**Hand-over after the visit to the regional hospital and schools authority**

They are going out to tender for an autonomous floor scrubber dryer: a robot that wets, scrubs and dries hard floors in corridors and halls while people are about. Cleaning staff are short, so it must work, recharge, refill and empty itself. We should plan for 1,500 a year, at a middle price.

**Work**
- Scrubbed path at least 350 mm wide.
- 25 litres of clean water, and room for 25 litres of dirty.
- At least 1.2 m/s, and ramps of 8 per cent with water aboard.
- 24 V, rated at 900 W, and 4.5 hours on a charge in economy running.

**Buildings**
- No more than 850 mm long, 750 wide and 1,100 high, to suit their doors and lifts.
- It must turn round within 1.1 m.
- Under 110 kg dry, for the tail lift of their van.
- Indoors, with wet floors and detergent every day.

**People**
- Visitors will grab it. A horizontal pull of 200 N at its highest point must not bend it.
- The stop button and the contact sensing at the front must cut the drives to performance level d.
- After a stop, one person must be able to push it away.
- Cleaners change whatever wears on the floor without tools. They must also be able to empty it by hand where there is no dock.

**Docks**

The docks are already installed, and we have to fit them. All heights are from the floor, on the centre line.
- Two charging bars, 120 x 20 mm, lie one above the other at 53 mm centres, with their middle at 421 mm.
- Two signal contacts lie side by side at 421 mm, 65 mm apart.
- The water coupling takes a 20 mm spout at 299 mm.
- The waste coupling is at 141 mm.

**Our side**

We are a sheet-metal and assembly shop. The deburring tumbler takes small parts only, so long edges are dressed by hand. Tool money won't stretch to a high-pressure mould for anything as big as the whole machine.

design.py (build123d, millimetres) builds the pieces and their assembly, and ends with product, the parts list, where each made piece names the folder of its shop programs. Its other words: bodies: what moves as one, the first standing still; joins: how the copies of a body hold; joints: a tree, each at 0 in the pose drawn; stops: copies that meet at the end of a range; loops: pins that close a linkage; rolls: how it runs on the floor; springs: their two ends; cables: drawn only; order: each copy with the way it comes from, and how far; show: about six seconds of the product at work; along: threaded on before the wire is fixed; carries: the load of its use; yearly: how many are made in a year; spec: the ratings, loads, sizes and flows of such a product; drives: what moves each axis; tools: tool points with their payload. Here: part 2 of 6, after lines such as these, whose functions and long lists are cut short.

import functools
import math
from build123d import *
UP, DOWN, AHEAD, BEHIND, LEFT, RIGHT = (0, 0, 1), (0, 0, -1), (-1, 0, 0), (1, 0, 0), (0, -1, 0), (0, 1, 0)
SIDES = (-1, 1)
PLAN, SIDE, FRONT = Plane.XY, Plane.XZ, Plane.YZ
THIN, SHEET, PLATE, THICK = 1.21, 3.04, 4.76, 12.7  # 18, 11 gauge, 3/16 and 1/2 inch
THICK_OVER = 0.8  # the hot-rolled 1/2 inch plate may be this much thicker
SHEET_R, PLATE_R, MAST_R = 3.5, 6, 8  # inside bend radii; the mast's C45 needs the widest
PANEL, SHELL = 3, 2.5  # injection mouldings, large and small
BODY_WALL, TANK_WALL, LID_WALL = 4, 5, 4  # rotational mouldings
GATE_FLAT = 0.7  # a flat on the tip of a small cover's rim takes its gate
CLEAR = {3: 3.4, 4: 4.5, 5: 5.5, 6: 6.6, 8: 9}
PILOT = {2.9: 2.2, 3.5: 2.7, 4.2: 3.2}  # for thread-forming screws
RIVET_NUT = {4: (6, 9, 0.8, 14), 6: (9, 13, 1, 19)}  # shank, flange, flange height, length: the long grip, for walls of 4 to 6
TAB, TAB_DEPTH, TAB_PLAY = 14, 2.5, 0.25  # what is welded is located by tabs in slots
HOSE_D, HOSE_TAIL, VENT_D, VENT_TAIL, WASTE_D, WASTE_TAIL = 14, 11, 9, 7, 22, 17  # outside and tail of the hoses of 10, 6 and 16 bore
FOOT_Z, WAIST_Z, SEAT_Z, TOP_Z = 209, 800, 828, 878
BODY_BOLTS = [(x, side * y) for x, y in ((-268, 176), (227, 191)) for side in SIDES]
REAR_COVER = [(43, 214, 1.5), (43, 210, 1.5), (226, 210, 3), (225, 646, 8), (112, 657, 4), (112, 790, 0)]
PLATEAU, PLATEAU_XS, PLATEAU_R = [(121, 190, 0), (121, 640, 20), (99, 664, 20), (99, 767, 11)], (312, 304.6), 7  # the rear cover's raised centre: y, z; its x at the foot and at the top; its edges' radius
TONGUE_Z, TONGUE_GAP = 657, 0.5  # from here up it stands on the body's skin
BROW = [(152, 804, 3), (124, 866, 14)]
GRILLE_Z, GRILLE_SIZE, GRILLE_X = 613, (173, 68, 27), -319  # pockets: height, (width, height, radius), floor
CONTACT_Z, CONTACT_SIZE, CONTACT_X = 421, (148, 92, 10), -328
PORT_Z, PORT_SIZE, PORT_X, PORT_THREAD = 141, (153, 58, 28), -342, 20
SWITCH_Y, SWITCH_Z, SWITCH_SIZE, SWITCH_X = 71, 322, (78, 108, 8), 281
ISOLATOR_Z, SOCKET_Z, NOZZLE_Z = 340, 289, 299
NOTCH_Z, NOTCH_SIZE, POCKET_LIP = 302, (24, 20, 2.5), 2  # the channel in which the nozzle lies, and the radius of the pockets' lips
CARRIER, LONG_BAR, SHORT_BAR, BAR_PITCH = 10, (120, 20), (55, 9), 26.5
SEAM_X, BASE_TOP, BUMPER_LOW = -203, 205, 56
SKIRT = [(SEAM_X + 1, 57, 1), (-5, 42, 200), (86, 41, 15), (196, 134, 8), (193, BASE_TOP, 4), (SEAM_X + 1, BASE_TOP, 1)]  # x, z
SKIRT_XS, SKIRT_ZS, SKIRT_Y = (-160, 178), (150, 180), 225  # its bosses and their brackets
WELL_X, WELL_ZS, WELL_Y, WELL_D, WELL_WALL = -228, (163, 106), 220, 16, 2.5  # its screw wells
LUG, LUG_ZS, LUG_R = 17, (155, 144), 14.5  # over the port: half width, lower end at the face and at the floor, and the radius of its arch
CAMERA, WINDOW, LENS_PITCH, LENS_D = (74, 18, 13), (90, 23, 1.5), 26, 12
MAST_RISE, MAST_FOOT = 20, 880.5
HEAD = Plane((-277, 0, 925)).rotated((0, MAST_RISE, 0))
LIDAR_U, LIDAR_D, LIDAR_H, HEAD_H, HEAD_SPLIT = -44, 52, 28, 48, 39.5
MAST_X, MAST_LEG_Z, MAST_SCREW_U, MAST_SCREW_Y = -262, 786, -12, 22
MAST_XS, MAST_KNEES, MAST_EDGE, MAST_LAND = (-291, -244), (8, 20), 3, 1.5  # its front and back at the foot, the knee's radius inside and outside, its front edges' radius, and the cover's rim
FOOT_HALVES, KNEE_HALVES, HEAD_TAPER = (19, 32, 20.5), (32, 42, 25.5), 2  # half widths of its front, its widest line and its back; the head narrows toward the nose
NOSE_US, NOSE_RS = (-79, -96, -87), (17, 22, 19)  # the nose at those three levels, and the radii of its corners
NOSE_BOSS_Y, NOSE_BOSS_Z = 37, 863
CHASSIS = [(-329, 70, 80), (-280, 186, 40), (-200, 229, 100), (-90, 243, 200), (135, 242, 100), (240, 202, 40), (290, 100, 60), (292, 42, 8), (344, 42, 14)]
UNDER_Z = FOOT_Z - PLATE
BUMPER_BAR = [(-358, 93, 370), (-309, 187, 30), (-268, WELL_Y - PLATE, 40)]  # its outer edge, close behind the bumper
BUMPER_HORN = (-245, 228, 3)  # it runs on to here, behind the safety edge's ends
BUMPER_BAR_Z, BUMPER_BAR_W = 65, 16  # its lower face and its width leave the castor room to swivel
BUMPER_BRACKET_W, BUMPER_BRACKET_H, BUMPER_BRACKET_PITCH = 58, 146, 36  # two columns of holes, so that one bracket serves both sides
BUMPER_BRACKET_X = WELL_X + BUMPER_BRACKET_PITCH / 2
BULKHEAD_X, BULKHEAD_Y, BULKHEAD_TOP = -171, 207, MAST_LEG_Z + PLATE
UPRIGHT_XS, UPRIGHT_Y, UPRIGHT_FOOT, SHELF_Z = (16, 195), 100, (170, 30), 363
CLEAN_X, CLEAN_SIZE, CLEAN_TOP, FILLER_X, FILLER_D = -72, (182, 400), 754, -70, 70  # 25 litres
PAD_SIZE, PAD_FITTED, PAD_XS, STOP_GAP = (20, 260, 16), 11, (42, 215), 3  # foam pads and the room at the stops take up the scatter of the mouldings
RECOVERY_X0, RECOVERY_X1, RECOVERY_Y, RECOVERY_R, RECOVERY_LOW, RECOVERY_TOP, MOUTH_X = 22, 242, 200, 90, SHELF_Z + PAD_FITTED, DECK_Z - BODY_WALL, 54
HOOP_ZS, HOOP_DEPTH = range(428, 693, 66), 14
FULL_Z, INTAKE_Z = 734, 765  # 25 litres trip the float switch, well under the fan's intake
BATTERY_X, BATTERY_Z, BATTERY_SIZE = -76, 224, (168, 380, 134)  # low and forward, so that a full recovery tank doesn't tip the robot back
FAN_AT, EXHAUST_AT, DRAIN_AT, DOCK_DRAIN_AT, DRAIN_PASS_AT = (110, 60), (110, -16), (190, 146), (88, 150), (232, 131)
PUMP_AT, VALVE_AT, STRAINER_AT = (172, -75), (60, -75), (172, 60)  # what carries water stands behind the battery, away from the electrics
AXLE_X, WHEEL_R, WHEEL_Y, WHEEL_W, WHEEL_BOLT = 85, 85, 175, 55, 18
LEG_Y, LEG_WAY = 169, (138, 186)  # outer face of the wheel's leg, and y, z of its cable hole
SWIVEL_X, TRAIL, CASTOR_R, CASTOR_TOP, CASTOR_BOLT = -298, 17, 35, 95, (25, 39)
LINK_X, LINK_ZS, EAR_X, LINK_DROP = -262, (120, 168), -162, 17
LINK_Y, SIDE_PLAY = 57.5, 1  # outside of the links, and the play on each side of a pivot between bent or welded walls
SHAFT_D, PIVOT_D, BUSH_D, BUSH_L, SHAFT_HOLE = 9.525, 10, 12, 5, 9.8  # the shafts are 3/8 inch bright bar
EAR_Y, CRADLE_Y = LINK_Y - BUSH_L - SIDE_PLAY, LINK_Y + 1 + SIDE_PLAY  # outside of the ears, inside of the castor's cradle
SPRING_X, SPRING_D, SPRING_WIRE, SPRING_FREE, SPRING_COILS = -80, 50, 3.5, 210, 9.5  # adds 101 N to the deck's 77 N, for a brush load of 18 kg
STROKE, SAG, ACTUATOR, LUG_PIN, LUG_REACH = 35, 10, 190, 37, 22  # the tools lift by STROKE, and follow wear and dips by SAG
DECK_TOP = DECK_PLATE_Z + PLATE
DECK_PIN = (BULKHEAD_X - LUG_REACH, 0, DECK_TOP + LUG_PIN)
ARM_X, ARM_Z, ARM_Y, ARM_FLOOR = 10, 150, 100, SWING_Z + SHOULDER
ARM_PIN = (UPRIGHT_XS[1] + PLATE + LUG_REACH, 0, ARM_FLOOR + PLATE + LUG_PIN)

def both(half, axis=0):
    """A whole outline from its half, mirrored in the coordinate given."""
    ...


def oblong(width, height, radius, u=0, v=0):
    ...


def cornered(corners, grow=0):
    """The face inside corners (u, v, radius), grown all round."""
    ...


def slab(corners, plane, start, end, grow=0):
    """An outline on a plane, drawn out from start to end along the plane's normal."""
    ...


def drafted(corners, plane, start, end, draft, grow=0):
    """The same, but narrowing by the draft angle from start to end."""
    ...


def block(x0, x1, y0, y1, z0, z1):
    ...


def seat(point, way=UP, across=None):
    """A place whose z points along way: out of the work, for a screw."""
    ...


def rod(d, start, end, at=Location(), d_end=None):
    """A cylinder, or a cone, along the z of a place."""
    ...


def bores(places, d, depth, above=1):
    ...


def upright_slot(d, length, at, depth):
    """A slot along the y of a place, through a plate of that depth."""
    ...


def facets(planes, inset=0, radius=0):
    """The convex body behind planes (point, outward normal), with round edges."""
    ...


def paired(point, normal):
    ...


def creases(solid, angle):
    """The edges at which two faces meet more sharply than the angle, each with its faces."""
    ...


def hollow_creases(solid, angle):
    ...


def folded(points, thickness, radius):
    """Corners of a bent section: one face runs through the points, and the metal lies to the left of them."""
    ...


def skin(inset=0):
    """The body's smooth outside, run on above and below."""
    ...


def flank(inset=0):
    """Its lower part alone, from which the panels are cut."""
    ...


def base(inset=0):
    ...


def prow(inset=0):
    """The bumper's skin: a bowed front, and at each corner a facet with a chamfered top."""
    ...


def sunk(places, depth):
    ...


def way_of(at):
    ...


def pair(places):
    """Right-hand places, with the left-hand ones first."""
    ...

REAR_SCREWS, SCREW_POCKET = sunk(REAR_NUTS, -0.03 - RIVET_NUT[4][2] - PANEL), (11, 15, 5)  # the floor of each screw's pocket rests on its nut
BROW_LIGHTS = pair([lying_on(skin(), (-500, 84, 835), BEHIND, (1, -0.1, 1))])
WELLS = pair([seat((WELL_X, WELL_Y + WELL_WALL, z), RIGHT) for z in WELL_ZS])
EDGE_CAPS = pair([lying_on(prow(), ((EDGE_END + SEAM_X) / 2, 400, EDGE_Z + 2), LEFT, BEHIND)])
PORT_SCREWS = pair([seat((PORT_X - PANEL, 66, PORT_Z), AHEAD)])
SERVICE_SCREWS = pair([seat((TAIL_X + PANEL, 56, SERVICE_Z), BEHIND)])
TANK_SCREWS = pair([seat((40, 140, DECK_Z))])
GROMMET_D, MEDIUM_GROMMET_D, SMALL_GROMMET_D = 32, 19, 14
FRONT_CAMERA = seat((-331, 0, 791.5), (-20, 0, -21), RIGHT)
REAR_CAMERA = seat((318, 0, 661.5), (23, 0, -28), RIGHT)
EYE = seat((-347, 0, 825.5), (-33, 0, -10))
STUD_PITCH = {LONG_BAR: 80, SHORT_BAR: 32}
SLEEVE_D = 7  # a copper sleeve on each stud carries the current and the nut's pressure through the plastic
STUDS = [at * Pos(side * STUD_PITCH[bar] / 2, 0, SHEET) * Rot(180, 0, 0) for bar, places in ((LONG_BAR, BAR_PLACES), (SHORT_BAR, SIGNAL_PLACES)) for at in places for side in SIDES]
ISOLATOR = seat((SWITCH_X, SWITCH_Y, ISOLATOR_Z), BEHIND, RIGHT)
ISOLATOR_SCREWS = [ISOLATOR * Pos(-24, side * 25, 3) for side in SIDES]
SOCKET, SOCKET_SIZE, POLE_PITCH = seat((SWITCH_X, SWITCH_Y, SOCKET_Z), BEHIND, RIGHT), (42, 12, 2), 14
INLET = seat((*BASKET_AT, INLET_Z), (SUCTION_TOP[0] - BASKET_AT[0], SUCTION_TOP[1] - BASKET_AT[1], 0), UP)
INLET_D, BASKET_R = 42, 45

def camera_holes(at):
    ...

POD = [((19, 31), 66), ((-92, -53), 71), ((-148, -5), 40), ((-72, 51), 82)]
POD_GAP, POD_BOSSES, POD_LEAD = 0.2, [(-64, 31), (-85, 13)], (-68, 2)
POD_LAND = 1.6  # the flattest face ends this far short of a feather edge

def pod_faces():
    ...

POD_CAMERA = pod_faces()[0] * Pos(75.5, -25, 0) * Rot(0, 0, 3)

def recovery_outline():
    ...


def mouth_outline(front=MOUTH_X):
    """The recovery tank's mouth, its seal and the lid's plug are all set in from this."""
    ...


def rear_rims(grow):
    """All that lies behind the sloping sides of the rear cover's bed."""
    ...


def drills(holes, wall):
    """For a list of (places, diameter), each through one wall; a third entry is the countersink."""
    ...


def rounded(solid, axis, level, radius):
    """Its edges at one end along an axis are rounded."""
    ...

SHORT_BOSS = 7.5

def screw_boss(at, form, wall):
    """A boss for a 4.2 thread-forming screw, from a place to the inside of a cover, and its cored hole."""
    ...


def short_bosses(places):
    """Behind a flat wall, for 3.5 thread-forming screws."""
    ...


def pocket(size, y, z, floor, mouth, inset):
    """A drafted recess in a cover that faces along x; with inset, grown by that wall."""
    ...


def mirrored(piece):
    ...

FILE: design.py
def rear_hood(planes, inset):
    """Its two upper edges are widely rounded, and the rest closely."""
    hood, top = facets(planes, inset), Plane(planes[0][0], z_dir=planes[0][1]).offset(-inset)
    hood = hood.fillet(16 - inset, [edge for edge in hood.edges() if abs(top.to_local_coords(edge @ 0.5).Z) < 0.01 and abs((edge @ 0.5).Y) > 1])
    return hood.fillet(4.5 - inset, [edge for edge in creases(hood, 10) if (edge @ 0.5).X > planes[2][0][0] + inset + 1])


def plateau(inset):
    lean = math.degrees(math.atan2(PLATEAU_XS[0] - PLATEAU_XS[1], PLATEAU[-1][1] - FOOT_Z))
    solid = drafted(both(PLATEAU), FRONT, 280, 305, 5, 1.5 - inset)
    return Pos(PLATEAU_XS[0] - 305 - inset, 0, 0) * rounded(solid, Axis.X, -1, PLATEAU_R - inset).rotate(Axis((305, 0, FOOT_Z), LEFT), lean)


def screw_pocket(at, inset):
    """Its floor is square to the screw, and its inner wall runs out along the mould's draw."""
    (width, height, radius), slant = SCREW_POCKET, math.radians(way_of(at).get_angle(Vector(BEHIND)) + 3)
    sections = []
    for z in (-inset, 14):
        near, far = -width / 2 - inset - 0.05 * z, width / 2 + inset / math.cos(slant) + z * math.tan(slant)
        sections.append((at * Pos(0, 0, z) * cornered(oblong(far - near, height + 2 * inset + 0.2 * z, radius + inset / 2, (near + far) / 2))).outer_wire())
    return Solid.make_loft(sections, ruled=True)


@functools.cache
def rear_form(inset=0):
    hood = [((305.5, 0, 712), (33, 0, 29)), (tuple(REAR_CAMERA.position), tuple(way_of(REAR_CAMERA))), ((275, 0, 0), AHEAD), *paired((306, 69, 655), (0.25, 1, 0.12))]
    with BuildPart() as form:
        add([flank(inset), plateau(inset), rear_hood(hood, inset)])
        fillet([edge for edge in hollow_creases(form.solid(), 10) if (edge @ 0.5).X > 270 and (edge @ 0.5).Z > FOOT_Z + 1], PANEL / 2 + inset)
        add(rounded(pocket(SWITCH_SIZE, SWITCH_Y, SWITCH_Z, SWITCH_X, 316, inset), Axis.X, 0, PANEL / 2 + inset), mode=Mode.SUBTRACT)
        fillet([edge for edge in creases(form.solid(), 60) if (edge @ 0.5).X > 305 and abs((edge @ 0.5).Z - SWITCH_Z) < SWITCH_SIZE[1]], POCKET_LIP - inset / 6)
        add([screw_pocket(at, inset) for at in REAR_SCREWS], mode=Mode.SUBTRACT)
    return form.part


def under_tongue():
    """Its lower edge leans 4 degrees to the mould's draw."""
    return flank(-TONGUE_GAP).split(Plane(Pos(290, 0, TONGUE_Z) * Rot(0, -4, 0)))


def rim_reliefs():
    """The cover's side edges are bevelled behind, to clear the rims of its bed."""
    return [block(160, 240, side * 212, side * 250, 185, 685).cut(rear_rims(-TONGUE_GAP)) for side in SIDES]


REAR_COVER_HOLES = [(REAR_SCREWS, CLEAR[4]), *camera_holes(REAR_CAMERA)]


def make_rear_cover(holes=REAR_COVER_HOLES):
    with BuildPart() as cover:
        add(slab(both(REAR_COVER), FRONT, 170, 400))
        add(rear_form(), mode=Mode.INTERSECT)
        add(rear_form(PANEL), mode=Mode.SUBTRACT)
        add([under_tongue(), *rim_reliefs()], mode=Mode.SUBTRACT)
        add(short_bosses(sunk(ISOLATOR_SCREWS, 3)))
        add(bores([ISOLATOR], 42, PANEL + 1) + bores(sunk(ISOLATOR_SCREWS, 3), PILOT[3.5], SHORT_BOSS + 1), mode=Mode.SUBTRACT)
        add(slab(oblong(*SOCKET_SIZE), Plane(SOCKET), -PANEL - 1, 1), mode=Mode.SUBTRACT)
        add(drills(holes, PANEL), mode=Mode.SUBTRACT)
    return cover.part


def port_lug(inset=0):
    """It hangs into the port's recess, tapers toward the face and arches over the port."""
    face = PORT_X - 14
    lug = facets([((PORT_X + 8, 0, 0), BEHIND), ((-380, 0, 0), AHEAD), ((0, 0, 190), UP), ((face, 0, LUG_ZS[0]), (LUG_ZS[1] - LUG_ZS[0], 0, face - PORT_X)), *paired((PORT_X, LUG + 1, PORT_Z), (-0.15, 1, -0.08))], inset)
    return lug.cut(rod(2 * (LUG_R + inset), -10, 40, seat((PORT_X, 0, PORT_Z), AHEAD), 2 * (LUG_R + inset) + 2))


def boss_front(z, inset=WELL_WALL):
    """The wells' bosses have one flat front, along which the slide behind them draws down."""
    return WELL_X - WELL_D / 2 - inset - 0.01 * (z - WELL_ZS[1] + 10)


def screw_well(at, inset):
    if not inset:
        return rod(WELL_D, 0, 40, at, WELL_D + 2)
    (x, y, z), r = at.position, WELL_D / 2 + 0.4 + inset
    ends = [(boss_front(z + rise, inset), z + rise, 0) for rise in (r + 0.3, -r - 0.3)]
    return slab([*ends, (x + r, z - r, r - 0.3), (x + r, z + r, r - 0.3)], SIDE, -math.copysign(abs(y) - inset, y), -math.copysign(270, y))


@functools.cache
def bumper_form(inset=0):
    recess = rounded(drafted(oblong(*PORT_SIZE, 0, PORT_Z), FRONT, -364, PORT_X + inset, 10, 3.8 + inset), Axis.X, -1, PANEL / 2 + inset)
    with BuildPart() as form:
        add(prow(inset))
        add(recess.cut(port_lug(inset)), mode=Mode.SUBTRACT)
        middles = {edge: edge @ 0.5 - Vector(PORT_X, 0, PORT_Z) for edge in creases(form.solid(), 40)}
        fillet([edge for edge, at in middles.items() if at.X < -2 and abs(at.Z) < 40 and (LUG + 5 < abs(at.Y) < 90 or at.Z < -LUG_R - 10)], POCKET_LIP - inset / 6)
        add([screw_well(at, inset * WELL_WALL / PANEL) for at in WELLS], mode=Mode.SUBTRACT)
    return form.part


BUMPER_HOLES = [(EDGE_CAPS, PILOT[2.9]), (WELLS, CLEAR[5])]


def make_bumper(holes=BUMPER_HOLES):
    with BuildPart() as bumper:
        add(drafted(oblong(600, BASE_TOP - BUMPER_LOW + 2, 1, 0, (BASE_TOP + BUMPER_LOW) / 2), FRONT, SEAM_X - 1, -400, 0.6))
        add(bumper_form(), mode=Mode.INTERSECT)
        add(bumper_form(PANEL), mode=Mode.SUBTRACT)
        add(short_bosses(sunk(PORT_SCREWS, PANEL)))
        rib = [(boss_front(z) + thick, z, 0) for z, thick in ((WELL_ZS[1] + 9, 0), (WELL_ZS[1] + 9, 1.8), (WELL_ZS[0] - 9, 1.8), (WELL_ZS[0] - 9, 0))]
        for side in SIDES:
            add(slab(rib, SIDE, side * WELL_Y, side * 270).intersect(prow(PANEL / 2)))
        add(bores([seat((PORT_X, 0, PORT_Z), AHEAD)], PORT_THREAD + 0.5, PANEL + 1) + bores(sunk(PORT_SCREWS, PANEL), PILOT[3.5], SHORT_BOSS + 1), mode=Mode.SUBTRACT)
        add(drills(holes, PANEL), mode=Mode.SUBTRACT)
    return bumper.part


SKIRT_BOSSES = [seat((x, SKIRT_Y, z), LEFT) for x in SKIRT_XS for z in SKIRT_ZS]


def skirt():
    with BuildPart() as cover:
        add(slab(SKIRT, SIDE, -300, -200))
        add(base(), mode=Mode.INTERSECT)
        add(base(PANEL), mode=Mode.SUBTRACT)
        for boss, hole in [screw_boss(at, base, PANEL) for at in SKIRT_BOSSES]:
            add(boss)
            add(hole, mode=Mode.SUBTRACT)
    return cover.part


def make_right_skirt():
    return skirt()


def make_left_skirt():
    return mirrored(skirt())


@functools.cache
def nose_form(inset=0):
    """The camera housing and, on it, the turret of the small camera."""
    housing = [((-236, 0, 880), (-0.02, 0, 1)), ((-290, 0, 877), (-76, 0, 51)), (tuple(FRONT_CAMERA.position), tuple(way_of(FRONT_CAMERA))), ((-320, 0, 781.5), (-0.03, 0, -1)), ((-205, 0, 0), BEHIND),
               *paired((-236, 54, 872), (-0.11, 0.95, 0.25))]
    turret = [((-294, 0, 871.5), (-30, 0, 58)), (tuple(EYE.position), tuple(way_of(EYE))), ((-342, 0, 809), (-0.05, 0, -1)), ((-280, 0, 0), BEHIND), ((0, 0, 873), UP),
              *paired((-352, 18, 842), (-0.14, 0.97, 0.19))]
    return facets(housing, inset, 4).fuse(facets(turret, inset, max(2, inset * 1.5)))


NOSE_SCREWS = pair([seat((MAST_X + PLATE, NOSE_BOSS_Y, NOSE_BOSS_Z), BEHIND)])


BROW_HOLES = [*camera_holes(FRONT_CAMERA), (BROW_LIGHTS, LENS_D), ([EYE], 14)]
MAST_SLOT = both([(MAST_X - 18, 15.8, 6), (MAST_X + 82, 21.6, 6)], 1)  # under the mast's foot


def make_brow(holes=BROW_HOLES):
    with BuildPart() as brow:
        add(drafted(both(BROW), FRONT, -220, -340, 0.6))
        add(skin(), mode=Mode.INTERSECT)
        add(nose_form())
        fillet([edge for edge in hollow_creases(brow.solid(), 20) if abs((edge @ 0.5).Y) < 64], SHELL / 2)
        add(skin(PANEL), mode=Mode.SUBTRACT)
        add(nose_form(SHELL), mode=Mode.SUBTRACT)
        for boss, hole in [screw_boss(at, nose_form, SHELL) for at in sunk(NOSE_SCREWS, PLATE)]:
            add(boss)
            add(hole, mode=Mode.SUBTRACT)
        add(slab(MAST_SLOT, PLAN, 870, 890), mode=Mode.SUBTRACT)
        add(drills(holes, SHELL), mode=Mode.SUBTRACT)
    return brow.part


def in_head(x, z):
    return tuple(HEAD.to_local_coords(Vector(x, 0, z)))[::2]


def back_u(w, depth):
    """In the head's coordinates: where the level w lies that deep under the mast's back."""
    rise = math.radians(MAST_RISE)
    return (MAST_XS[1] - depth - HEAD.origin.X - w * math.sin(rise)) / math.cos(rise)


COVER_DEPTH = HEAD_H - HEAD_SPLIT
KNEE_AXIS = Axis((back_u(HEAD_H - MAST_KNEES[1], MAST_KNEES[1]), 0, HEAD_H - MAST_KNEES[1]), RIGHT)
SHELL_SIDE = [(-200, HEAD_SPLIT, 0), (back_u(HEAD_SPLIT, COVER_DEPTH), HEAD_SPLIT, MAST_KNEES[1] - COVER_DEPTH), (back_u(-200, COVER_DEPTH), -200, 0), (-200, -200, 0)]  # of the seam between shell and cover


def head_ring(w, back, half, nose, radius):
    return (PLAN.offset(w) * cornered(both([(nose, half - HEAD_TAPER, radius), (back, half, 0)], 1))).outer_wire()


def shell_section(front, widest, inset):
    """Across the shell, from (u, w, half width) of its front to a little past its widest line."""
    across = Vector(widest[0] - front[0], 0, widest[1] - front[1])
    plane = Plane((front[0], 0, front[1]), x_dir=RIGHT, z_dir=Vector(RIGHT).cross(across))
    flare = (widest[2] - front[2]) * across.length / (across.length + inset)
    return (plane * cornered(both([(widest[2] - flare - 1.05 * inset, 0, MAST_EDGE - 0.7 * inset), (widest[2] + 0.1 * flare - 1.05 * inset, 1.1 * across.length, 0)]))).outer_wire()


@functools.cache
def shell_form(inset=0):
    """The mast's front shell as a solid; with inset, the room in it, which reaches past the seam and the foot."""
    foot = in_head(MAST_XS[0], MAST_FOOT)
    throat = [(0.3, 0, MAST_KNEES[0]), (*foot, 0), (-200, -100, 0), (-200, 0, 0)]
    inner, outer = [outline.edges().filter_by(GeomType.CIRCLE)[0] for outline in (cornered(throat, inset), cornered(SHELL_SIDE))]
    knee = [shell_section((*tuple(inner @ part)[:2], KNEE_HALVES[0] - 1.5 * part ** 2), (*tuple(outer @ part)[:2], KNEE_HALVES[1]), inset) for part in (0, 0.25, 0.5, 0.75, 1)]
    low = shell_section((*in_head(MAST_XS[0] + 0.74 * inset, MAST_FOOT - inset), FOOT_HALVES[0]), (*in_head(MAST_XS[1] - COVER_DEPTH, MAST_FOOT - inset), FOOT_HALVES[1]), inset)
    levels = [(w, *[pair[0] + (pair[1] - pair[0]) * w / HEAD_SPLIT for pair in (KNEE_HALVES, NOSE_US, NOSE_RS)]) for w in (inset, 1.1 * HEAD_SPLIT)]
    head = Solid.make_loft([head_ring(w, KNEE_AXIS.position.X, half - 1.05 * inset, nose + 1.1 * inset, radius - inset) for w, half, nose, radius in levels], ruled=True)
    head = head.fillet(MAST_EDGE - 0.7 * inset, head.edges().group_by(Axis.Z)[0].sort_by(Axis.X)[:-1]).split(FRONT.offset(LIDAR_U), Keep.BOTTOM)
    with BuildPart() as form:
        add([head, Solid.make_loft([head.faces().sort_by(Axis.X)[-1].outer_wire(), knee[0]], ruled=True), Solid.make_loft(knee), Solid.make_loft([knee[-1], low], ruled=True)])
        add(slab(SHELL_SIDE, SIDE, -60, 60, inset / 2), mode=Mode.INTERSECT)
    return form.part


@functools.cache
def cover_form(inset=0):
    """Its back cover: a flat strip between chamfers, from the foot round the knee to the nose."""
    rim = [] if inset else [(HEAD_SPLIT, 1, 0)]
    levels = [*rim, (HEAD_SPLIT + MAST_LAND - 1.1 * inset, 1, 0.8), (HEAD_H - inset, 2, 0.2 * inset)]
    section = lambda halves: Wire.make_polygon(both([(KNEE_AXIS.position.X, halves[k] - less, w) for w, k, less in levels], 1))
    turn, drop = 90 - MAST_RISE, HEAD.from_local_coords(KNEE_AXIS.position).Z - MAST_FOOT + inset
    with BuildPart() as form:
        add(Solid.make_loft([head_ring(w, KNEE_AXIS.position.X, KNEE_HALVES[k] - less, NOSE_US[k] + less + 0.7 * inset, NOSE_RS[k] - less) for w, k, less in levels], ruled=True))
        add(Solid.revolve(Face(section(KNEE_HALVES)), turn, KNEE_AXIS))
        add(Solid.make_loft([wire.rotate(KNEE_AXIS, turn) for wire in (section(KNEE_HALVES), Pos(drop, 0) * section(FOOT_HALVES))], ruled=True))
    return form.part


MAST_SCREWS = [seat((MAST_SCREW_U, side * MAST_SCREW_Y, 0), DOWN) for side in SIDES]
LIDAR_SCREWS = [Pos(LIDAR_U + side * 16, 0, LIDAR_H + PLATE) for side in SIDES]


def make_mast_shell():
    with BuildPart() as shell:
        add(shell_form())
        add(shell_form(SHELL), mode=Mode.SUBTRACT)
        add([rod(8.4, -1, -LIDAR_H, at, 7.6) for at in MAST_SCREWS])
        add([rod(3.9, 1, -LIDAR_H - 1, at, 4.5) for at in MAST_SCREWS] + bores([Pos(LIDAR_U, 0, SHELL)], LIDAR_D + 1, SHELL + 1), mode=Mode.SUBTRACT)
    return shell.part


def make_mast_cover():
    with BuildPart() as cover:
        add(cover_form())
        add(cover_form(SHELL), mode=Mode.SUBTRACT)
        split(bisect_by=FRONT.offset(NOSE_US[1] + GATE_FLAT))
        add(Location(HEAD).inverse() * slab(oblong(20, 42, 3, -235.5), PLAN, MAST_FOOT, MAST_FOOT + 2))  # it shuts the brow's slot
        add([rod(6.8, -LIDAR_H - PLATE, 1 - HEAD_H, at, 7.2) for at in MAST_SCREWS])
        add([rod(PILOT[3.5] + 0.15, 1 - LIDAR_H - PLATE, 2 - HEAD_H, at, PILOT[3.5] - 0.15) for at in MAST_SCREWS], mode=Mode.SUBTRACT)
    return cover.part


@functools.cache
def pod_form(inset=0):
    return facets([(tuple(at.position), tuple(way_of(at))) for at in pod_faces()] + [((0, 0, -15), DOWN)], inset, 5)


POD_HOLES = camera_holes(POD_CAMERA)


def pod(holes):
    with BuildPart() as shell:
        add(pod_form())
        add(pod_form(SHELL), mode=Mode.SUBTRACT)
        split(bisect_by=PLAN)
        split(bisect_by=Plane(pod_faces()[2] * Pos(0, -POD_LAND) * Rot(POD[2][1] - 85, 0, 0)), keep=Keep.BOTTOM)
        split(bisect_by=SIDE.offset(GATE_FLAT - shell.part.bounding_box().max.Y))
        for boss, hole in [screw_boss(seat(at, DOWN), pod_form, SHELL) for at in POD_BOSSES]:
            add(boss)
            add(hole, mode=Mode.SUBTRACT)
        add(drills(holes, SHELL), mode=Mode.SUBTRACT)
    return shell.part


def make_right_pod(holes=POD_HOLES):
    return pod(holes)


def make_left_pod(holes=POD_HOLES):
    return mirrored(pod(holes))


def make_camera_window():
    with BuildPart() as window:
        with BuildSketch():
            SlotOverall(*WINDOW[:2])
        extrude(amount=WINDOW[2])
    return window.part


def make_grille():
    """The oval plate, slit for the speaker behind it."""
    with BuildPart() as grille:
        with BuildSketch():
            RectangleRounded(GRILLE_SIZE[0] - 8, GRILLE_SIZE[1] - 6, GRILLE_SIZE[2] - 3)
            Rectangle(142, 1.6, mode=Mode.SUBTRACT)
            with GridLocations(50, 0, 3, 1):
                Rectangle(1.6, 42, mode=Mode.SUBTRACT)
        extrude(amount=WINDOW[2])
    return grille.part


def carrier_form(inset=0):
    return drafted(oblong(CONTACT_SIZE[0] - 12, CONTACT_SIZE[1] - 10, 6), PLAN, -2 * bool(inset), CARRIER - inset, 1.5, -inset)


def make_contact_carrier():
    studs = [Pos(at.position.Y, at.position.Z - CONTACT_Z) for at in STUDS]
    with BuildPart() as carrier:
        add(carrier_form())
        add(carrier_form(SHELL), mode=Mode.SUBTRACT)
        add([rod(SLEEVE_D + 4, 0, CARRIER - 1, at, SLEEVE_D + 4.4) for at in studs])
        add([rod(SLEEVE_D + 0.6, -1, CARRIER + 1, at, SLEEVE_D + 0.2) for at in studs], mode=Mode.SUBTRACT)
    return carrier.part


def contact_bar(size):
    with BuildPart() as bar:
        with BuildSketch():
            RectangleRounded(*size, 3)
            with GridLocations(STUD_PITCH[size], 0, 2, 1):
                Circle(2, mode=Mode.SUBTRACT)  # M4 clinch studs
        extrude(amount=SHEET)
    return bar.part


def make_power_bar():
    return contact_bar(LONG_BAR)


def make_signal_bar():
    return contact_bar(SHORT_BAR)


def make_port_plate():
    width, height, radius = PORT_SIZE
    with BuildPart() as plate:
        with BuildSketch():
            add(cornered(both([(width / 2, -height / 2, radius), (width / 2, height / 2, radius), (LUG + 3, height / 2, 3), (LUG + 1, LUG_ZS[1] - PORT_Z, 1)]), -1.4))
            Circle(LUG_R - 0.5)
            Circle(PORT_THREAD / 2 + 0.25, mode=Mode.SUBTRACT)
            with Locations([(side * 38, -1) for side in SIDES]):
                RectangleRounded(32, 21, 4, mode=Mode.SUBTRACT)
            with Locations([(at.position.Y, 0) for at in PORT_SCREWS]):
                Circle(2, mode=Mode.SUBTRACT)
        extrude(amount=PANEL)
    return plate.part


def make_service_plate():
    with BuildPart() as plate:
        with BuildSketch():
            RectangleRounded(132, 34, 3)
            with Locations([(at.position.Y, 0) for at in SERVICE_SCREWS]):
                Circle(CLEAR[4] / 2, mode=Mode.SUBTRACT)
        extrude(amount=PANEL)
        add(slab(oblong(34, 24, 3, 0, -2), PLAN, 0, PANEL), mode=Mode.SUBTRACT)
    return plate.part


# ======== Tanks: polyethylene, rotationally moulded

def tank_block(corners, low, high, inset):
    solid = slab(corners, PLAN, low + inset, high - inset, -inset)
    levels = solid.edges().group_by(Axis.Z)
    return solid.fillet(8 - inset, levels[0] + levels[-1])


def fluted(y, xs):
    """A tank's side at y, stiffened by upright flutes."""
    return [corner for x in xs for corner in ((x - 24, y, 20), (x - 8, y - 7, 20), (x + 8, y - 7, 20), (x + 24, y, 20))]


FILLER_TOP = 814


@functools.cache
def clean_form(inset=0):
    x0, x1, y = CLEAN_X - CLEAN_SIZE[0] / 2, CLEAN_X + CLEAN_SIZE[0] / 2, CLEAN_SIZE[1] / 2
    with BuildPart() as form:
        add(tank_block(both([(x0, y, 20), *fluted(y, [CLEAN_X]), (x1, y, 20)], 1), SHELF_Z, CLEAN_TOP, inset))
        add(rod(FILLER_D - 2 * inset, CLEAN_TOP - 20, FILLER_TOP - inset, Pos(FILLER_X, 0)))
        if inset:
            fillet([edge for edge in form.edges().filter_by(GeomType.CIRCLE) if abs(edge.radius - FILLER_D / 2 + inset) < 0.01 and edge.arc_center.Z < CLEAN_TOP], inset)
    return form.part


OUTLET_PORT, FILL_PORT = seat((-22, CLEAN_SIZE[1] / 2, SHELF_Z + 22), RIGHT, BEHIND), seat((-114, CLEAN_SIZE[1] / 2, SHELF_Z + 40), RIGHT, DOWN)
VENT_PORT = seat((-40, -150, CLEAN_TOP), UP, LEFT)  # from the top of the level tube
SLEEVE = 2  # wall and flange of the rubber grommet that seals each fitting
CLEAN_SENSOR, PORT_D, FILLER_BORE = seat((-70, 140, CLEAN_TOP)), 14, 50
CLEAN_PORTS = [OUTLET_PORT, FILL_PORT, VENT_PORT, CLEAN_SENSOR]
CLEAN_HOLES = [(CLEAN_PORTS, PORT_D + 2 * SLEEVE), ([seat((FILLER_X, 0, FILLER_TOP))], FILLER_BORE)]


def make_clean_tank():
    with BuildPart() as tank:
        add(clean_form())
        add(clean_form(TANK_WALL), mode=Mode.SUBTRACT)
        add(drills(CLEAN_HOLES, TANK_WALL), mode=Mode.SUBTRACT)
    return tank.part


TRAY = [(-240, 70, 40), (-205, 197, 20), (-150, 212, 30), (-5, 212, 15)]  # x, y
TRAY_TOP, TRAY_DRAIN, TRAY_SPOUT, COLLAR = 812, (-188, -181), 18, 4
KEEPER_SCREWS = pair([seat((-207, 12, BULKHEAD_TOP + PANEL + 3))])


def tray_form(inset=0):
    return rounded(drafted(both(TRAY, 1), PLAN, TRAY_TOP + bool(inset), BULKHEAD_TOP + inset, 2, -inset), Axis.Z, 0, 5 - inset)


def make_filler_tray():
    """It roofs the electrics under the whole opening, is sealed round the tank's neck, and drains to the floor."""
    with BuildPart() as tray:
        add(tray_form())
        add(tray_form(PANEL), mode=Mode.SUBTRACT)
        add(rod(HOSE_TAIL + 0.4, 1, -TRAY_SPOUT, Pos(*TRAY_DRAIN, BULKHEAD_TOP), HOSE_TAIL - 0.4))
        add(rod(HOSE_TAIL - 3, PANEL + 1, -TRAY_SPOUT - 1, Pos(*TRAY_DRAIN, BULKHEAD_TOP), HOSE_TAIL - 3.8), mode=Mode.SUBTRACT)
        add(bores(sunk(KEEPER_SCREWS, 3), CLEAR[5], PANEL + 1) + bores([Pos(FILLER_X, 0, BULKHEAD_TOP + PANEL)], FILLER_D + 2 * COLLAR, PANEL + 1), mode=Mode.SUBTRACT)
    return tray.part


@functools.cache
def recovery_form(inset=0):
    """Five hoops stiffen all its walls against the fan's 0.1 bar."""
    half, core = HOOP_DEPTH / 2, HOOP_DEPTH + TANK_WALL + 1
    hoops = [corner for z in HOOP_ZS for corner in ((0, z - 3 * half, 9), (HOOP_DEPTH, z - half, 6), (HOOP_DEPTH, z + half, 6), (0, z + 3 * half, 9))]
    section = cornered([(core + 6, RECOVERY_LOW, 0), (0, RECOVERY_LOW, 8), *hoops, (0, RECOVERY_TOP, 8), (core + 6, RECOVERY_TOP, 0)], -inset)
    with BuildPart() as form:
        add(slab(recovery_outline(), PLAN, RECOVERY_LOW + inset, RECOVERY_TOP - inset, -core))
        add(Solid.sweep(SIDE * Pos(RECOVERY_X0, 0) * section, cornered(recovery_outline()).outer_wire()))
    return form.part


MOUTH_IN, STANDPIPE_D, DRAIN_PORT_D, WASTE_PORT_D = 22, 38, 25, 20
TANK_INLET = INLET * Pos(0, 0, RECOVERY_R)
RECOVERY_SENSOR, TANK_NUTS = seat((90, -RECOVERY_Y, FULL_Z), LEFT), sunk(TANK_SCREWS, BODY_WALL)
FAN_PORT, MAIN_DRAIN, DOCK_DRAIN = [seat((*at, RECOVERY_LOW), DOWN) for at in (FAN_AT, DRAIN_AT, DOCK_DRAIN_AT)]
FLOOR_PORTS = [(FAN_PORT, STANDPIPE_D), (MAIN_DRAIN, DRAIN_PORT_D), (DOCK_DRAIN, WASTE_PORT_D)]
RECOVERY_HOLES = [([TANK_INLET], INLET_D), *[([at], d + 2 * SLEEVE) for at, d in FLOOR_PORTS + [(RECOVERY_SENSOR, PORT_D)]], (TANK_NUTS, RIVET_NUT[4][0])]


def make_recovery_tank():
    with BuildPart() as tank:
        add(recovery_form())
        add(recovery_form(TANK_WALL), mode=Mode.SUBTRACT)
        add(slab(mouth_outline(), PLAN, RECOVERY_TOP - TANK_WALL - 2, TOP_Z, -MOUTH_IN), mode=Mode.SUBTRACT)
        add(drills(RECOVERY_HOLES, TANK_WALL), mode=Mode.SUBTRACT)
    return tank.part


SEAL_TOP = SEAT_Z + 3  # the latched lid squeezes the foam by 27%


def make_tank_seal():
    """Closed-cell EPDM foam. It pushes into the tank's mouth; the lid's plug presses on its lip."""
    ring = lambda low, high, outer, inner: slab(mouth_outline(), PLAN, low, high, -outer).cut(slab(mouth_outline(), PLAN, low - 1, high + 1, -inner))
    with BuildPart() as seal:
        add(ring(RECOVERY_TOP, RECOVERY_TOP + 5, 11, MOUTH_IN + 5))
        add(ring(RECOVERY_TOP + 1, SEAL_TOP, 12, 20))
        add(ring(RECOVERY_TOP - 7, RECOVERY_TOP + 1, MOUTH_IN - 1, MOUTH_IN + 5))
    return seal.part


BASKET_H, BASKET_OVER = 130, 35  # it hangs on the inlet pipe by a hole BASKET_OVER under its rim


def basket_form(inset=0):
    cup = rod(2 * (BASKET_R - inset), 0, inset - BASKET_H, d_end=2 * (BASKET_R - inset) - 0.04 * (BASKET_H - inset))
    return rounded(cup, Axis.Z, 0, 1.5 * SHELL - inset)


BASKET_HOLES = [([seat((BASKET_R, 0, -BASKET_OVER), BEHIND)], INLET_D)]


def make_basket(holes=BASKET_HOLES):
    with BuildPart() as basket:
        add(basket_form())
        add(basket_form(SHELL), mode=Mode.SUBTRACT)
        add([slab(oblong(2, 9, 0.9, x, y), PLAN, -BASKET_H - 1, SHELL + 1 - BASKET_H) for x in range(-36, 37, 6) for y in range(-24, 25, 12) if math.hypot(x, abs(y) + 4) < 38], mode=Mode.SUBTRACT)
        add(drills(holes, SHELL), mode=Mode.SUBTRACT)
    return basket.part


# ======== Chassis and frame: steel, laser cut, bent, welded and powder coated

FAN_FEET = ((-50, 50), (50, -50))
FAN_SCREWS = [seat((FAN_AT[0] + x, FAN_AT[1] + y, FOOT_Z + 12)) for x, y in FAN_FEET]
SKIRT_BRACKETS = [seat((x, side * SKIRT_Y, UNDER_Z), UP, (side, 0, 0)) for side in SIDES for x in SKIRT_XS]
BATTERY_BRACKETS = [seat((BATTERY_X, side * BATTERY_SIZE[1] / 2, FOOT_Z), DOWN, (side, 0, 0)) for side in SIDES]  # two more of the skirts' brackets
BRACKET_HOLES, WEB_HOLES = (-27, -42), [UNDER_Z - z for z in SKIRT_ZS]  # from the web, and from the foot
BATTERY_SCREWS = [at * seat((0, -PLATE, -drop), LEFT) for at in BATTERY_BRACKETS for drop in WEB_HOLES]
BUMPER_BRACKETS = [seat((BUMPER_BRACKET_X, side * WELL_Y, UNDER_Z), UP, (side, 0, 0)) for side in SIDES]
BUMPER_COLUMNS = [side * BUMPER_BRACKET_PITCH / 2 for side in SIDES]
BRACKET_SCREWS = [at * seat((u, v, -PLATE), DOWN) for brackets, columns in ((SKIRT_BRACKETS, [0]), (BUMPER_BRACKETS, BUMPER_COLUMNS), (BATTERY_BRACKETS, [0]))
                  for at in brackets for u in columns for v in BRACKET_HOLES]
SKIRT_SCREWS = pair(sunk(SKIRT_BOSSES, -PLATE))
GROMMETS = [Pos(x, y, UNDER_Z) for x, y in ((-232, -115), (-232, 115), (-278, 0), (172, 140))]
HOSE_GROMMETS = [Pos(x, y, UNDER_Z) for x, y in ((-218, -156), (60, 5))]
EXHAUST_D = 45
WET_PITCH, WET_AXIS = 52, 46  # the screws in a pump's or valve's foot, and the height of its tails

PUMP, VALVE, DRAIN_PUMP = Pos(*PUMP_AT, FOOT_Z), Pos(*VALVE_AT, FOOT_Z), Pos(*DOCK_DRAIN_AT, FOOT_Z) * Rot(0, 0, 90)
FILL_VALVE, STRAINER = seat((BULKHEAD_X, 80, NOZZLE_Z), AHEAD, UP), Pos(*STRAINER_AT, UNDER_Z)
WET_UNIT_SCREWS = [at * seat((0, side * WET_PITCH / 2, -PLATE), DOWN) for at in (PUMP, VALVE, DRAIN_PUMP, FILL_VALVE) for side in SIDES]
STRAINER_EARS = [seat((side * 17, -side * 17, -5), DOWN) for side in SIDES]
STRAINER_SCREWS = [STRAINER * at for at in STRAINER_EARS]
DRAIN_PASS = seat((*DRAIN_PASS_AT, UNDER_Z), DOWN, BEHIND)
SPRING_SEATS = [seat((SPRING_X, 0, UNDER_Z), DOWN), seat((SPRING_X, 0, DECK_TOP))]
SEAT_FLANGE, SEAT_BOSS, SEAT_H = 2.5, 3.8, 12
LEG_SIZE, HANGER_Y, UPRIGHT_H = (100, 50), ARM_Y + 1 + SIDE_PLAY, SHELF_Z - SHEET - FOOT_Z

# The tabs of each welded piece, in its own coordinates: the middle of the edge, z into the piece and x along the edge
TABS = {"leg": [seat((side * (LEG_SIZE[0] - PLATE) / 2, -35, UNDER_Z - WHEEL_R), DOWN, RIGHT) for side in SIDES], "cradle": [seat((SWIVEL_X, side * (CRADLE_Y + PLATE / 2), UNDER_Z), DOWN, BEHIND) for side in SIDES],
        "hanger": [seat((-10, UNDER_Z - ARM_Z, PLATE / 2), LEFT, BEHIND)], "bulkhead": [seat((BULKHEAD_X + PLATE / 2, side * 150, FOOT_Z), UP, RIGHT) for side in SIDES],
        "upright's foot": [seat((side * 130, 0, PLATE / 2), RIGHT, BEHIND) for side in SIDES], "upright's head": [seat((side * 60, UPRIGHT_H, PLATE / 2), LEFT, BEHIND) for side in SIDES],
        "rail": [seat((side * 140, 0, 0), RIGHT, BEHIND) for side in SIDES], "stop": [seat((0, 0, PLATE / 2), RIGHT, BEHIND)],
        "hanging lug": [seat((0, 10, 0), BEHIND, RIGHT)], "lifting lug": [seat((0, -LUG_PIN, 0), RIGHT, BEHIND)],
        "bumper bar": [seat((BUMPER_BRACKET_X, side * (WELL_Y - PLATE), THICK / 2), (0, -side, 0), BEHIND) for side in SIDES]}
WHEEL_PLACES = [seat((AXLE_X, side * LEG_Y, WHEEL_R), UP, (side, 0, 0)) for side in SIDES]
HANGERS = [seat((ARM_X, y, ARM_Z), LEFT, BEHIND) for y in (-HANGER_Y, HANGER_Y + PLATE)]
UPRIGHTS = [Location(FRONT.offset(x)) * Pos(0, FOOT_Z) for x in UPRIGHT_XS]
RAILS = [seat((BATTERY_X + side * 60, 0, FOOT_Z), BEHIND, RIGHT) for side in SIDES]
STOP_X = 100
TANK_STOPS = [seat((STOP_X, side * (RECOVERY_Y + STOP_GAP), SHELF_Z), (0, side, 0), (-side, 0, 0)) for side in SIDES] + [seat((RECOVERY_X1 + STOP_GAP, 0, SHELF_Z), BEHIND, RIGHT)]
LOWER_PINS = [Vector(DECK_PIN), Vector(ARM_PIN)]
UPPER_PINS = [pin + Vector(0, 0, ACTUATOR) for pin in LOWER_PINS]
HANGING_LUGS = [seat(pin + Vector(out * -LUG_REACH, 0, 0), (0, -out, 0), (out, 0, 0)) for pin, out in zip(UPPER_PINS, SIDES)]
LIFTING_LUGS = [seat(pin, LEFT, BEHIND) for pin in LOWER_PINS]


def tabs(name, thickness=PLATE):
    return [at * block(-TAB / 2, TAB / 2, -thickness / 2, thickness / 2, -TAB_DEPTH, 1) for at in TABS[name]]


def slots(name, places, host=Location(), thickness=PLATE):
    """For the tabs of a piece at these places, in the coordinates of the piece that stands at host."""
    return [host.inverse() * place * at * slab(oblong(TAB + TAB_PLAY, thickness + TAB_PLAY, 0), PLAN, -PLATE - 1, 1) for place in places for at in TABS[name]]


def in_plan(places):
    return [tuple(at.position)[:2] for at in places]


def make_chassis():
    with BuildPart() as chassis:
        add(slab(both(CHASSIS, 1), PLAN, 0, PLATE))
        with BuildSketch():
            with Locations((DECK_PIN[0] - 14, 0)):
                RectangleRounded(64, 40, 12)  # the actuators pass
            with Locations((ARM_PIN[0] + 8, -18)):
                RectangleRounded(48, 80, 12)
            with Locations((324, 0)):
                RectangleRounded(18, 58, 8)  # lashing eye
            with Locations((FAN_AT[0], -85)):
                RectangleRounded(50, 50, 12)  # leaks drain here
            for places, d in (([FAN_AT], 64), ([EXHAUST_AT], EXHAUST_D + 1), ([DRAIN_PASS_AT], DRAIN_PORT_D + 0.5), ([STRAINER_AT], HOSE_D + 4), (in_plan(GROMMETS), GROMMET_D), (in_plan(HOSE_GROMMETS), MEDIUM_GROMMET_D),
                              (BODY_BOLTS, CLEAR[6]), (in_plan(WET_UNIT_SCREWS[:6]), CLEAR[5]), (in_plan(BRACKET_SCREWS + FAN_SCREWS + STRAINER_SCREWS + SPRING_SEATS[:1]), 5)):
                with Locations(places):
                    Circle(d / 2)
        extrude(amount=PLATE, mode=Mode.SUBTRACT)
        for name, places in (("leg", WHEEL_PLACES), ("cradle", [Location()]), ("hanger", HANGERS), ("bulkhead", [Location()]), ("upright's foot", UPRIGHTS), ("rail", RAILS)):
            add(slots(name, places, Pos(0, 0, UNDER_Z)), mode=Mode.SUBTRACT)
    return chassis.part


WHEEL_PILOT = 22


def make_wheel_leg():
    """An upright channel; the hub motor's flange is centred in its web and screwed to it."""
    half, depth = LEG_SIZE[0] / 2, LEG_SIZE[1]
    with BuildPart() as leg:
        add(slab(folded([(half, -depth), (half, 0), (-half, 0), (-half, -depth)], PLATE, PLATE_R), PLAN, 48 - WHEEL_R, UNDER_Z - WHEEL_R))
        add(tabs("leg"))
        with BuildSketch(SIDE):
            Circle(WHEEL_PILOT / 2)
            with GridLocations(2 * WHEEL_BOLT, 2 * WHEEL_BOLT, 2, 2):
                Circle(CLEAR[8] / 2)
        extrude(amount=PLATE, mode=Mode.SUBTRACT)
        add(rod(SMALL_GROMMET_D, -60, 60, seat((0, LEG_WAY[0] - LEG_Y, LEG_WAY[1] - WHEEL_R), BEHIND)), mode=Mode.SUBTRACT)
    return leg.part


WHEEL_SCREWS = [at * seat((a * WHEEL_BOLT, -PLATE, b * WHEEL_BOLT), LEFT) for at in WHEEL_PLACES for a in SIDES for b in SIDES]
CASTOR_SCREWS = [seat((SWIVEL_X + a * CASTOR_BOLT[0], b * CASTOR_BOLT[1], CASTOR_TOP - 3), DOWN) for a in SIDES for b in SIDES]


def make_castor_cradle():
    """It carries the castor, and the front ends of the deck's links."""
    outer = CRADLE_Y + PLATE
    with BuildPart() as cradle:
        add(slab(folded([(-outer, UNDER_Z), (-outer, CASTOR_TOP), (outer, CASTOR_TOP), (outer, UNDER_Z)], PLATE, PLATE_R), FRONT, SWIVEL_X - 35, LINK_X + 14))
        add(tabs("cradle"))
        add([rod(SHAFT_HOLE, -70, 70, seat((LINK_X, 0, z), RIGHT)) for z in LINK_ZS] + bores(sunk(CASTOR_SCREWS, 3), CLEAR[8], PLATE + 1), mode=Mode.SUBTRACT)
    return cradle.part


def make_arm_hanger():
    with BuildPart() as hanger:
        add(slab([(-30, UNDER_Z - ARM_Z, 0), (-15, -15, 12), (15, -15, 12), (20, UNDER_Z - ARM_Z, 0)], PLAN, 0, PLATE))
        add(tabs("hanger"))
        Cylinder(SHAFT_HOLE / 2, 3 * PLATE, mode=Mode.SUBTRACT)
    return hanger.part


# What the bulkhead carries: y, z of the middle, and the pitch of the screws across and up
RACK = {"Computer": (-85, 680, 156, 70), "Converter": (62, 680, 92, 50), "Key relay": (152, 680, 52, 0), "Traction driver": (-90, 575, 138, 70), "Brush driver": (90, 575, 138, 70), "Fuse block": (-105, 475, 122, 0),
        "Control board": (100, 470, 148, 88), "Contactor": (-134, 385, 64, 0), "Second contactor": (-54, 385, 64, 0), "Charge relay": (22, 385, 52, 0), "Safety relay": (125, 385, 116, 0), "Reserve battery": (-8, 465, 46, 0)}
CASES = {"Computer": (144, 84, 40, 13), "Converter": (80, 62, 28, 2), "Key relay": (40, 56, 40, 4), "Traction driver": (126, 84, 32, 7), "Brush driver": (126, 84, 32, 8), "Fuse block": (110, 70, 34, 9),
         "Contactor": (52, 56, 48, 4), "Second contactor": (52, 56, 48, 4), "Charge relay": (40, 56, 40, 3), "Safety relay": (104, 56, 45, 6), "Reserve battery": (34, 70, 46, 1)}  # width, height, depth, sockets
STANDOFF, EAR = 10, 3


def rack_place(name, out=0):
    return seat((BULKHEAD_X - out, *RACK[name][:2]), AHEAD, LEFT)


def rack_holes(name):
    columns = (-1, 0, 1) if name == "Control board" else SIDES
    return sorted({(a * RACK[name][2] / 2, b * RACK[name][3] / 2) for a in columns for b in SIDES})


RACK_SCREWS = [rack_place(name, EAR) * Pos(*hole) for name in RACK if name != "Control board" for hole in rack_holes(name)]
STANDOFFS = [rack_place("Control board") * Pos(*hole) for hole in rack_holes("Control board")]
MAST_BOLTS = [seat((BULKHEAD_X - PLATE, side * 28, z), AHEAD) for side in SIDES for z in (742, 762)]
CLAMP_SCREWS, CLAMP_RANGE = [seat((BULKHEAD_X, side * 64, CLEAN_TOP + 22), AHEAD, LEFT) for side in SIDES], 8  # the clamp is set down on the tank in slots
BULKHEAD_GROMMETS = [seat((BULKHEAD_X, 110, 765), BEHIND)]


BULKHEAD_WINDOWS = [oblong(126, 110, 20, -108, 287), oblong(50, 110, 20, 146, 287), oblong(56, 42, 20, 73, 253), oblong(90, 36, 16, -140, 757)]  # y, z
BULKHEAD_WINDOWS += [oblong(CASES[name][0] - 12, CASES[name][1] - 16, 10, *RACK[name][:2]) for name in CASES if "driver" not in name]  # the cases cover these; the drivers are cooled by the plate


def make_bulkhead():
    """Its flanges end at the shelf, so that the battery can pass under them."""
    with BuildPart() as bulkhead:
        add(slab(folded([(BULKHEAD_X + 40, BULKHEAD_Y), (BULKHEAD_X, BULKHEAD_Y), (BULKHEAD_X, -BULKHEAD_Y), (BULKHEAD_X + 40, -BULKHEAD_Y)], PLATE, PLATE_R), PLAN, FOOT_Z, BULKHEAD_TOP))
        add([block(-200, -100, side * (BULKHEAD_Y - PLATE - PLATE_R - 2), side * 220, FOOT_Z - 1, SHELF_Z) for side in SIDES], mode=Mode.SUBTRACT)
        add(bores(sunk(RACK_SCREWS, EAR), 4, PLATE + 1) + bores(STANDOFFS, 3, PLATE + 1) + bores(sunk(MAST_BOLTS, PLATE), 5, PLATE + 1) + bores(WET_UNIT_SCREWS[6:], CLEAR[5], PLATE + 1), mode=Mode.SUBTRACT)
        add(bores(BULKHEAD_GROMMETS, GROMMET_D, 1, PLATE + 1) + [upright_slot(CLEAR[5], CLAMP_RANGE, at, PLATE) for at in CLAMP_SCREWS] + slots("hanging lug", HANGING_LUGS[:1]), mode=Mode.SUBTRACT)
        add([slab(window, FRONT, BULKHEAD_X - 1, BULKHEAD_X + PLATE + 1) for window in BULKHEAD_WINDOWS], mode=Mode.SUBTRACT)
        add(tabs("bulkhead"))
    return bulkhead.part


def make_upright():
    """It carries the shelf, and its wide foot stiffens the chassis between the wheel legs."""
    with BuildPart() as upright:
        with BuildSketch():
            add(cornered(both([(UPRIGHT_FOOT[0], 0, 0), (*UPRIGHT_FOOT, 8), (UPRIGHT_Y, UPRIGHT_FOOT[1], 15), (UPRIGHT_Y, UPRIGHT_H, 0)])))
            with Locations([(side * 52, UPRIGHT_H / 2 + 5) for side in SIDES]):
                RectangleRounded(64, UPRIGHT_H - 50, 20, mode=Mode.SUBTRACT)
        extrude(amount=PLATE)
        add(tabs("upright's foot") + tabs("upright's head"))
        add(slots("hanging lug", HANGING_LUGS[1:], UPRIGHTS[1]), mode=Mode.SUBTRACT)
    return upright.part


def make_shelf():
    """Both tanks stand on it; it roofs the battery. A tongue carries each stop."""
    rear, tongue, host = RECOVERY_X1 - 2, STOP_GAP + PLATE + 5, Pos(0, 0, SHELF_Z - SHEET)
    side_tongue = [(STOP_X - 24, RECOVERY_Y, 4), (STOP_X - 24, RECOVERY_Y + tongue, 4), (STOP_X + 24, RECOVERY_Y + tongue, 4), (STOP_X + 24, RECOVERY_Y, 4)]
    with BuildPart() as shelf:
        with BuildSketch():
            add(cornered(both([(BULKHEAD_X + PLATE, RECOVERY_Y, 8), *side_tongue, (rear, RECOVERY_Y, RECOVERY_R - 10), (rear, 24, 4), (RECOVERY_X1 + tongue, 24, 4)], 1)))
            with Locations((FAN_AT[0], -FAN_AT[1])):
                RectangleRounded(100, 100, 20, mode=Mode.SUBTRACT)
            for at, d in [(at, d + 18) for at, d in FLOOR_PORTS] + [(at, 14) for at in FAN_SCREWS]:  # the driver reaches the fan's screws through it
                with Locations(in_plan([at])):
                    Circle(d / 2, mode=Mode.SUBTRACT)
        extrude(amount=SHEET)
        add(slots("upright's head", UPRIGHTS, host) + slots("stop", TANK_STOPS, host), mode=Mode.SUBTRACT)
    return shelf.part


def make_tank_stop():
    with BuildPart() as stop:
        add(slab(both([(20, 0, 0), (20, 40, 6)]), PLAN, 0, PLATE))
        add(tabs("stop"))
    return stop.part


def make_battery_rail():
    """The battery slides on two of them, level with the sill of the body's side opening."""
    with BuildPart() as rail:
        add(slab(both([(BATTERY_SIZE[1] / 2 - 5, 0, 0), (BATTERY_SIZE[1] / 2 - 5, BATTERY_Z - FOOT_Z, 6)]), PLAN, -PLATE / 2, PLATE / 2))
        add(tabs("rail"))
    return rail.part


PIN_HOLE = 6.3


def make_hanging_lug():
    """An actuator hangs on it."""
    with BuildPart() as lug:
        add(slab([(0, -11, 0), (LUG_REACH + 10, -10, 8), (LUG_REACH + 10, 10, 8), (0, 32, 0)], PLAN, -PLATE / 2, PLATE / 2))
        add(tabs("hanging lug"))
        with Locations((LUG_REACH, 0)):
            Cylinder(PIN_HOLE / 2, 2 * PLATE, mode=Mode.SUBTRACT)
    return lug.part


def make_lifting_lug():
    """The actuator's pin lifts it by the top of its slot. In work the rod runs out by SAG more, to the slot's middle, and the tool floats that far each way."""
    with BuildPart() as lug:
        add(slab([(-11, -LUG_PIN, 0), (11, -LUG_PIN, 0), (11, 11, 10), (-11, 11, 10)], PLAN, -PLATE / 2, PLATE / 2))
        add(tabs("lifting lug"))
        add(upright_slot(PIN_HOLE, 2 * SAG, Pos(0, -SAG, PLATE / 2), PLATE), mode=Mode.SUBTRACT)
    return lug.part


def angle_bracket(drops, d, width, height, columns=(0,)):
    """Its foot is screwed under the chassis; its web hangs down from y = 0, with a hole at each drop in each column."""
    with BuildPart() as bracket:
        add(slab(folded([(0, -height), (0, 0), (-51, 0)], PLATE, PLATE_R), FRONT, -width / 2, width / 2))
        for u in columns:
            add(bores([Pos(u, v) for v in BRACKET_HOLES], CLEAR[5], PLATE + 1) + bores([seat((u, 0, -drop), RIGHT) for drop in drops], d, PLATE + 1), mode=Mode.SUBTRACT)
    return bracket.part


def make_skirt_bracket():
    return angle_bracket(WEB_HOLES, CLEAR[4], 36, max(WEB_HOLES) + 11)


def make_bumper_bracket():
    with BuildPart() as bracket:
        add(angle_bracket([UNDER_Z - z for z in WELL_ZS], 5, BUMPER_BRACKET_W, BUMPER_BRACKET_H, BUMPER_COLUMNS))
        add(slots("bumper bar", [Pos(0, 0, BUMPER_BAR_Z)], BUMPER_BRACKETS[1], THICK + THICK_OVER), mode=Mode.SUBTRACT)
    return bracket.part


def make_bumper_bar():
    """It backs the bumper behind the safety edge, and is welded between the two brackets."""
    root, tail = [(x, WELL_Y - PLATE, 0) for x in (BUMPER_HORN[0], 0)]
    with BuildPart() as bar:
        with BuildSketch():
            add(cornered(both([*BUMPER_BAR, BUMPER_HORN, root, tail], 1)))
            add(cornered(both([*BUMPER_BAR, tail], 1), -BUMPER_BAR_W), mode=Mode.SUBTRACT)
        extrude(amount=THICK)
        split(bisect_by=FRONT.offset(BUMPER_BRACKET_X + BUMPER_BRACKET_PITCH / 2), keep=Keep.BOTTOM)
        add(tabs("bumper bar", THICK))
    return bar.part


def make_tank_clamp():
    """It drops over the clean tank's neck and holds the tank down."""
    back = BULKHEAD_X + PLATE
    with BuildPart() as clamp:
        add(slab(folded([(back, CLEAN_TOP + 31), (back, CLEAN_TOP), (FILLER_X + 50, CLEAN_TOP)], PLATE, PLATE_R), SIDE, -76, 76))
        add(bores(sunk(CLAMP_SCREWS, PLATE), 5, PLATE + 1) + bores([Pos(FILLER_X, 0, CLEAN_TOP + PLATE)], FILLER_D + 1.6, PLATE + 1), mode=Mode.SUBTRACT)
    return clamp.part
